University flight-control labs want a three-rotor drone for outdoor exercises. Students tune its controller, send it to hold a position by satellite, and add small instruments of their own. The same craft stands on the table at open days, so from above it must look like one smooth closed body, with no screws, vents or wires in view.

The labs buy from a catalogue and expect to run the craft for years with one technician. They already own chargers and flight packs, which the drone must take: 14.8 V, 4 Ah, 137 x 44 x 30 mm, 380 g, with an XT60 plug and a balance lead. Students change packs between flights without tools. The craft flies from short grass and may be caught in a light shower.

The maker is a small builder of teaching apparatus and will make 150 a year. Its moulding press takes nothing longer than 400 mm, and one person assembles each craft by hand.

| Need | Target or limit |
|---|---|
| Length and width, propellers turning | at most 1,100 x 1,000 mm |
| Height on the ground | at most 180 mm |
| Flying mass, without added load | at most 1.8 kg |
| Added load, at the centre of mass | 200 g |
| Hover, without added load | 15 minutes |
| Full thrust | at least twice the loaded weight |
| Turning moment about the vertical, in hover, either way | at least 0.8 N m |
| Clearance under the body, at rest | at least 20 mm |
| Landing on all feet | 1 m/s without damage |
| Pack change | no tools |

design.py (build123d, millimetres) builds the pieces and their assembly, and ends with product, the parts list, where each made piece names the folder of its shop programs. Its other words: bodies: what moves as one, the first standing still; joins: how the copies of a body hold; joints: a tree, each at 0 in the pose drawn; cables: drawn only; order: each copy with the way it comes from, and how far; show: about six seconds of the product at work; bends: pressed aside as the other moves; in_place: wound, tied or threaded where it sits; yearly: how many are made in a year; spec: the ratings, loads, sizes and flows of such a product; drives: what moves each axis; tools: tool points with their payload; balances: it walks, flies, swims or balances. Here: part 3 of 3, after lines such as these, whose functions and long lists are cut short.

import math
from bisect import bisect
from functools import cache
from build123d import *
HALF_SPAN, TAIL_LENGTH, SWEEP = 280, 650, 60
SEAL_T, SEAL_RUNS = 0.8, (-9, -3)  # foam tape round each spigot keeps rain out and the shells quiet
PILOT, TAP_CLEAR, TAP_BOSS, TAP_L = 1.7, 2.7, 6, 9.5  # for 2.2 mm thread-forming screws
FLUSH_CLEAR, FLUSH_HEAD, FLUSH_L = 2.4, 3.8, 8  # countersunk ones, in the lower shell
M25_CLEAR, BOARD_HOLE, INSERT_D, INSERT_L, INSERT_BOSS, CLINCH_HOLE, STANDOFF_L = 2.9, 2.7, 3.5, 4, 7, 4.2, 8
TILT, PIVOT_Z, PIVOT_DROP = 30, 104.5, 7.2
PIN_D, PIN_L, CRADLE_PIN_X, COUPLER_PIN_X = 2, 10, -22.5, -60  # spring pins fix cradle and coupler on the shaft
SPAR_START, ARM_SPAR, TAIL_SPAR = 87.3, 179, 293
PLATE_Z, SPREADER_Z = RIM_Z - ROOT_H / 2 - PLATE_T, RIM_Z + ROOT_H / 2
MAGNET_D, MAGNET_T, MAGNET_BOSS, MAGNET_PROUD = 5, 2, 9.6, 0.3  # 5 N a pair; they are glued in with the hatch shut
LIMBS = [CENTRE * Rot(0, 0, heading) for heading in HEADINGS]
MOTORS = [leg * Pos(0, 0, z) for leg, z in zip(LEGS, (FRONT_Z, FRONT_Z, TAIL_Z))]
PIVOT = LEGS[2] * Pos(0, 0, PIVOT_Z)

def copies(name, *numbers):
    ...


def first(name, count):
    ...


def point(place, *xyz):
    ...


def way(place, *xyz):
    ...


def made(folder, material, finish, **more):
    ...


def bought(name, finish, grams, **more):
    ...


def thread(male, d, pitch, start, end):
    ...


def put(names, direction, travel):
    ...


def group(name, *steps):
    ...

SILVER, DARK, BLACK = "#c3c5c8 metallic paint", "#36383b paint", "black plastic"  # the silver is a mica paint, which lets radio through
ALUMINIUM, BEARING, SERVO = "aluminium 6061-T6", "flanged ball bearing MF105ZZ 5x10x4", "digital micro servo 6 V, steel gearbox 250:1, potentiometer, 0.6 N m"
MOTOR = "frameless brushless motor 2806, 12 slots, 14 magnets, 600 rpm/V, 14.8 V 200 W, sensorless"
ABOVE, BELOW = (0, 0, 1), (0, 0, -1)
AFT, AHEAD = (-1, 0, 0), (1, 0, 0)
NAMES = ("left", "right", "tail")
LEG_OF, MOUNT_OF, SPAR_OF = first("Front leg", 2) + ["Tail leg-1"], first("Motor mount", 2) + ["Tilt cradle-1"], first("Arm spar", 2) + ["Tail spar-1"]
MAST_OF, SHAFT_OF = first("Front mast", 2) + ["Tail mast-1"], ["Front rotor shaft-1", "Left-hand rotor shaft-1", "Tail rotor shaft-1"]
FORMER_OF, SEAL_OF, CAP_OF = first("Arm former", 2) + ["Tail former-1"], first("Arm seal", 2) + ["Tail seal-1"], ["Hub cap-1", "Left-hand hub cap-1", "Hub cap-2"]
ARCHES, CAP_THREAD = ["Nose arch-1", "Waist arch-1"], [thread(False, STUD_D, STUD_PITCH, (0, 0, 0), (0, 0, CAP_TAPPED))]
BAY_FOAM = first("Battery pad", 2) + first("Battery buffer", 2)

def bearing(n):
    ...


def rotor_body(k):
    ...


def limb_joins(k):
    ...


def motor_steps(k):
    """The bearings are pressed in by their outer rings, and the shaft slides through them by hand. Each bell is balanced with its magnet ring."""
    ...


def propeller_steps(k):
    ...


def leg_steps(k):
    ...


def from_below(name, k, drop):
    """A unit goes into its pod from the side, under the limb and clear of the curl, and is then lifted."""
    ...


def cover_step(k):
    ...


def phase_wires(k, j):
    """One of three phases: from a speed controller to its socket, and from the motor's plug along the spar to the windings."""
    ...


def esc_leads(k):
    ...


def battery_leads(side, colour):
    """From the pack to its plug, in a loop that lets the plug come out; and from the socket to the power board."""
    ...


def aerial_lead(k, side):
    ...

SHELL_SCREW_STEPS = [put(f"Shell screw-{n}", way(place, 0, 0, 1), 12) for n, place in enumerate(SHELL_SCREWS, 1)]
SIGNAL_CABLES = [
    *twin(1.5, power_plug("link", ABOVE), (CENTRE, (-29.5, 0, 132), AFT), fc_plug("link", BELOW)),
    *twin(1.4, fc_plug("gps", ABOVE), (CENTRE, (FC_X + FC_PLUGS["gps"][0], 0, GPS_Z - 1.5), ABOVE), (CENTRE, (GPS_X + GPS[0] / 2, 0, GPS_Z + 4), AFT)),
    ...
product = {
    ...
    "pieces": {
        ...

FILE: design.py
        "Motor bell": made("bell", ALUMINIUM, "#3a3b3e anodised aluminium"),
        "Propeller CCW": made("ccw_propeller", "PA6-GF30", "#47494c plastic"),
        "Propeller CW": made("cw_propeller", "PA6-GF30", "#47494c plastic"),
        "Hub cap": made("hub_cap", ALUMINIUM, "aluminium", threads=CAP_THREAD),
        "Left-hand hub cap": made("left_hand_cap", ALUMINIUM, "aluminium", threads=CAP_THREAD),
        "Arm spar": bought(f"woven carbon fibre square tube 12 x 12 x 1, {ARM_SPAR} long", BLACK, 12, material="carbon fibre"),
        "Tail spar": bought(f"woven carbon fibre square tube 12 x 12 x 1, {TAIL_SPAR} long", BLACK, 19.5, material="carbon fibre"),
        **{name: bought(f"self-adhesive foam sealing tape 6 x {SEAL_T}", "black foam", 0.1, material="foam") for name in ("Arm seal", "Tail seal")},
        "Motor stator": bought(MOTOR, "copper", 21),
        "Motor rotor": bought(MOTOR, "steel", 10),
        "Bearing outer ring": bought(BEARING, "steel", 0.9),
        "Bearing inner ring": bought(BEARING, "steel", 0.5),
        "Tilt servo": bought(SERVO, BLACK, 19),
        "Servo output": bought(SERVO, "steel", 1),
        "Pivot shim": bought("stainless shim ring 5 x 7 x 0.5", "stainless steel", 0.1),
        "Spring pin": bought(f"ISO 8752 spring pin {PIN_D} x {PIN_L}, stainless", "stainless steel", 0.2),
        # A flight pack has no cut-off, which would stop the rotors in the air: the flight controller warns and lands, and the charger watches each cell by the balance lead
        "Battery": bought("lithium-polymer battery 4S 14.8 V 4 Ah 25C, with balance lead", "#2b4f8f plastic", 380),
        "Balance plug": bought("JST XH plug, 5 poles", "white plastic", 0.5),
        "Battery strap": bought("hook-and-loop battery strap 16 x 200", "black fabric", 3, material="fabric"),
        "Battery socket": bought("XT60E-M panel connector 60 A, male", "yellow plastic", 5),
        "Battery plug": bought("XT60 connector 60 A, female", "yellow plastic", 3.5),
        "Phase socket": bought("MR30 connector, 3 poles, 15 A, 30 A peak, female", "yellow plastic", 1),
        "Phase plug": bought("MR30 connector, 3 poles, 15 A, 30 A peak, male", "yellow plastic", 1),
        "USB port": bought("USB-C extender module with active buzzer, 5 V 0.15 W", BLACK, 3),
        "Speed controller": bought("brushless speed controller (ESC) 30 A 4S, sensorless", "#20242c plastic", 19),
        "Thermal pad": bought("adhesive thermal pad 39 x 20 x 0.5", "grey rubber", 1, material="silicone"),
        "Damping grommet": bought("flight controller damping grommet, 4 mm hole", "blue rubber", 0.1, material="silicone"),
        "GPS and compass": bought("GNSS module with compass and patch antenna, 5 V 0.2 W", "#b89a6a plastic", 8),
        "Radio receiver": bought("2.4 GHz radio receiver, two aerials, 5 V 0.4 W", BLACK, 2),
        "Aerial": bought("2.4 GHz quarter-wave whip antenna on coaxial lead", BLACK, 0.2),
        "Flow and range sensor": bought("optical flow and laser range sensor, 5 V 0.3 W", BLACK, 4),
        "Insert": {"bought": "INSERT M2.5x4"},
        "Standoff": {"bought": f"STANDOFF M2.5x{STANDOFF_L}"},
        "Clinch nut": {"bought": "CLINCH M2.5"},
        "Bell nut with thread lock": {"bought": "ISO4035 M3", "finish": "stainless steel"},
        "Servo screw with thread lock": {"bought": "ISO4762 M2x6", "finish": "stainless steel"},
        "Mount screw with thread lock": {"bought": "ISO7380 M2.5x8", "finish": "stainless steel"},
        "Housing screw with thread lock": {"bought": "ISO7380 M2.5x10", "finish": "stainless steel"},
        "Frame screw with thread lock": {"bought": "ISO7380 M2.5x20", "finish": "stainless steel"},
        "Damper screw with thread lock": {"bought": "ISO7380 M2.5x10", "finish": "stainless steel"},
        "Board screw with thread lock": {"bought": "ISO7380 M2.5x8", "finish": "stainless steel"},
        **{name: {"bought": f"TAPPING 2.2x{TAP_L}", "finish": "stainless steel"} for name in ("Bay screw", "Socket screw", "Cover screw")},
        "Shell screw": bought(f"countersunk thread-forming screw for plastics 2.2 x {FLUSH_L}, stainless", "blackened steel", 0.2, threads=[thread(True, 2.2, -0.98, (0, 0, -1), (0, 0, -FLUSH_L))]),
        "Hatch magnet": {"bought": f"MAGNET {MAGNET_D}x{MAGNET_T}"},
    },
    "bodies": {
        "frame": ["Centre plate-1"],
        "tail tilt": ["Tilt cradle-1", "Tail mast-1", "Motor stator-3", "Pivot shaft-1", "Servo coupler-1", "Servo output-1", "Pivot shim-1", *first("Spring pin", 2),
                      *copies("Bearing outer ring", 5, 6), *copies("Bearing inner ring", 7, 8)],
        **{f"{name} rotor": rotor_body(k) for k, name in enumerate(NAMES)},
    },
    "joins": [
        *(join for k in range(3) for join in limb_joins(k)),
        *([name, "Heat spreader plate-1", "press"] for name in first("Clinch nut", 12) + first("Standoff", 10)),
        *([name, "Tilt housing-1", "press"] for name in copies("Bearing outer ring", 7, 8)),
        *([name, "Pivot shaft-1", "press"] for name in ("Tilt cradle-1", *first("Spring pin", 2))), ["Spring pin-1", "Tilt cradle-1", "press"], ["Spring pin-2", "Servo coupler-1", "press"],
        *([f"{name}-{n}", f"Front leg-{n}", "glue"] for name in ("Collar", "Aerial") for n in (1, 2)),  # a collar lies on its mount in thermal paste, and sheds heat in the wash
        *([name, "Upper shell-1", "glue"] for name in ARCHES),
        *([name, "Battery-1", "tie"] for name in first("Battery strap", 2)),  # they close by hook and loop
        *([f"Hatch magnet-{n}", holder, "glue"] for n, holder in enumerate(4 * ["Battery bay-1"] + 4 * ["Battery hatch-1"], 1)),
        *([f"Hatch magnet-{n + 4}", f"Hatch magnet-{n}", "magnet"] for n in (1, 2, 3, 4)), ["Mast boot-1", "Tail leg-1", "glue"],
        ["Tail lens-1", "Lower shell-1", "glue"], *([name, "Battery bay-1", "glue"] for name in (*BAY_FOAM, "Sensor window-1", "USB port-1")),
        ["Balance plug-1", "Battery bay-1", "press"],  # it is parked in its pocket by hand
        ["Battery plug-1", "Battery socket-1", "press"],  # it is plugged in by hand and held by its sprung contacts
        ["Light board-1", "Tail lens-1", "glue"], ["Flow and range sensor-1", "Battery bay-1", "glue"],  # dots of silicone, which peel off for a change
        ["GPS and compass-1", "GPS bracket-1", "glue"], ["Radio receiver-1", "Centre plate-1", "glue"],  # foam tape
    ],
    "joints": [
        {"name": "tail tilt", "type": "hinge", "on": "frame", "moves": "tail tilt", "at": point(PIVOT, 0, 0, 0), "axis": [1, 0, 0], "range": [-TILT, TILT]},
        *({"name": f"{name} rotor", "type": "hinge", "on": "tail tilt" if name == "tail" else "frame", "moves": f"{name} rotor", "at": point(motor, 0, 0, 0), "axis": [0, 0, 1]}
          for name, motor in zip(NAMES, MOTORS)),
    ],
    "bends": [["Mast boot-1", "Tail mast-1"], ["Mast boot-1", "Tail rotor shaft-1"]],
    "drives": [
        *({"joint": f"{name} rotor", "by": [f"Motor stator-{k + 1}", f"Motor rotor-{k + 1}"], "rated": 0.16, "peak": 0.3, "speed": 42000} for k, name in enumerate(NAMES)),
        {"joint": "tail tilt", "by": ["Tilt servo-1", "Servo output-1"], "rated": 0.2, "peak": 0.6, "speed": 600},
    ],
    "tools": [{"on": "Centre plate-1", "at": [-TAIL_LENGTH / 3, 0, PLATE_Z], "payload_kg": 0.2}],  # spare lift, taken at the centre of mass; it has no payload mount
    # and three phase wires with a keyed MR30 plug along each spar. The balance lead is for the charger.
    # Behind a 3 A fuse on the power board, 6 V 2 A: the tilt servo, by a 4 A plug and its lead down the tail; and 5 V 2 A: the tail light, switched there, and by the link cable
    # the flight controller, which feeds GPS and compass, receiver, flow sensor and the buzzer at the USB port by their plugs, and makes 3.3 V for its own chips.
    # The three throttle signals and the servo's pulse pass through the link cable and the power board. The rotors are sensed by their windings, the tilt by the
    # servo's potentiometer; there are no brakes, and the rotors coast down, so that no propeller spins off.
    # The radio arms the motors and its kill switch stops them, and pulling the XT60 isolates everything.
    # The speed controllers' supply leads are soldered to the power board on the bench. The signal leads end in JST GH plugs and the aerials' in U.FL plugs.
    # GH sockets with unlike pins differ in their ways: link 8, USB port 7, GPS 6, light 2; receiver and flow sensor have 4, with one pin-out.
    "cables": [
        *battery_leads(1, "red"), *battery_leads(-1, "black"), *(lead for k in range(3) for lead in esc_leads(k)),
        *(wire for k in range(3) for j in (-1, 0, 1) for wire in phase_wires(k, j)), *SIGNAL_CABLES, aerial_lead(0, 1), aerial_lead(1, -1),
    ],
    "order": [
        {"put": ["Centre plate-1"]}, put(first("Root socket", 3), ABOVE, 20),
        group("spreader", {"put": ["Heat spreader plate-1"]}, put(first("Clinch nut", 12), ABOVE, 6), put(first("Standoff", 10), BELOW, 12),
              put(first("Thermal pad", 3), BELOW, 5), put(first("Speed controller", 3), BELOW, 15),
              put("Power board-1", ABOVE, 20), put(copies("Board screw with thread lock", 1, 2, 3, 4), ABOVE, 20)),

        put("@spreader", ABOVE, 25), put(first("Frame screw with thread lock", 12), BELOW, 25), put(first("Phase socket", 3), ABOVE, 25), put("Radio receiver-1", ABOVE, 25),
        group("bay", {"put": ["Battery bay-1"]}, put("Battery socket-1", BELOW, 50), put(first("Socket screw", 2), BELOW, 40), put("USB port-1", BELOW, 50),
              put("Sensor window-1", ABOVE, 60), put("Flow and range sensor-1", ABOVE, 60), put(first("Hatch magnet", 4), BELOW, 25), put(BAY_FOAM[:2], BELOW, 70), put(BAY_FOAM[2:], BELOW, 70)),
        put("@bay", BELOW, 20), put(first("Bay screw", 4), ABOVE, 30),
        *(put(SPAR_OF[k], way(LIMBS[k], 1, 0, 0), 45) for k in range(3)),
        *(step for k in range(3) for step in leg_steps(k)),
        group("flight controller", {"put": ["Flight controller-1"]}, put(first("Damping grommet", 4), ABOVE, 10)),
        put("@flight controller", ABOVE, 20), put(first("Damper screw with thread lock", 4), ABOVE, 20),
        put("GPS bracket-1", ABOVE, 25), put(copies("Board screw with thread lock", 5, 6), ABOVE, 30), put("GPS and compass-1", ABOVE, 15),
        *(step for k in range(3) for step in motor_steps(k)),
        from_below("@left motor", 0, 42), from_below("@right motor", 1, 42), put(first("Mount screw with thread lock", 4), BELOW, 25),
        group("tilt unit", {"put": ["Tilt housing-1"]}, put(bearing(7), AFT, 12), put(bearing(8), AHEAD, 25), put("@tail motor", AFT, 45), put("Servo coupler-1", AHEAD, 22),
              put("Spring pin-2", BELOW, 15), put(["Tilt servo-1", "Servo output-1"], AHEAD, 15), put(first("Servo screw with thread lock", 2), AHEAD, 28)),
        from_below("@tilt unit", 2, 58), put(first("Housing screw with thread lock", 4), BELOW, 25),
        *({"put": [f"Phase plug-{k + 1}"], "path": [[10 * v for v in way(LIMBS[k], 1, 0, 0)], [0, 0, 30]]} for k in range(3)),  # it comes on its motor's wires, through the bulkhead
        put(first("Collar", 2), ABOVE, 26), put("Mast boot-1", ABOVE, 36),
        *(cover_step(k) for k in range(3)), put(first("Cover screw", 6), BELOW, 15),
        group("belly", {"put": ["Lower shell-1"]}, put("Tail lens-1", ABOVE, 40), put("Light board-1", ABOVE, 40)),
        put("@belly", BELOW, 85), *SHELL_SCREW_STEPS[:4],
        put("Battery-1", BELOW, 70), {"put": first("Battery strap", 2), "in_place": "threaded"},
        group("back", {"put": ["Upper shell-1"]}, put(FORMER_OF + ARCHES, BELOW, 70)), put("@back", ABOVE, 75), *SHELL_SCREW_STEPS[4:],  # ten screws free it, and boards and plugs lie open
        *(step for k in range(3) for step in propeller_steps(k)),
        put(["Battery plug-1", "Balance plug-1"], BELOW, 50),  # they belong to the battery's leads, and go in last
        group("hatch", {"put": ["Battery hatch-1"]}, put(copies("Hatch magnet", 5, 6, 7, 8), ABOVE, 30)), put("@hatch", BELOW, 50),
    ],
    "show": [
        {"light": True, "seconds": 0.5},
        {"move": {"left rotor": 720, "right rotor": -720, "tail rotor": 720}, "seconds": 1.5},
        {"move": {"left rotor": 1800, "right rotor": -1800, "tail rotor": 1800, "tail tilt": TILT}, "seconds": 1.2, "steady": True},
        {"move": {"left rotor": 3240, "right rotor": -3240, "tail rotor": 3240, "tail tilt": -TILT}, "seconds": 1.6, "steady": True},
        {"move": {"left rotor": 4320, "right rotor": -4320, "tail rotor": 4320, "tail tilt": 0}, "seconds": 1.2, "steady": True},
    ],
    "spec": {"grams": 1500, "volts": 14.8, "watts": 200, "run_hours": 0.25, "rpm": 4400, "use": "outdoor",
             "loads": [{"on": name, "newtons": 13, "way": [0, 0, 1]} for name in SHAFT_OF]},
}
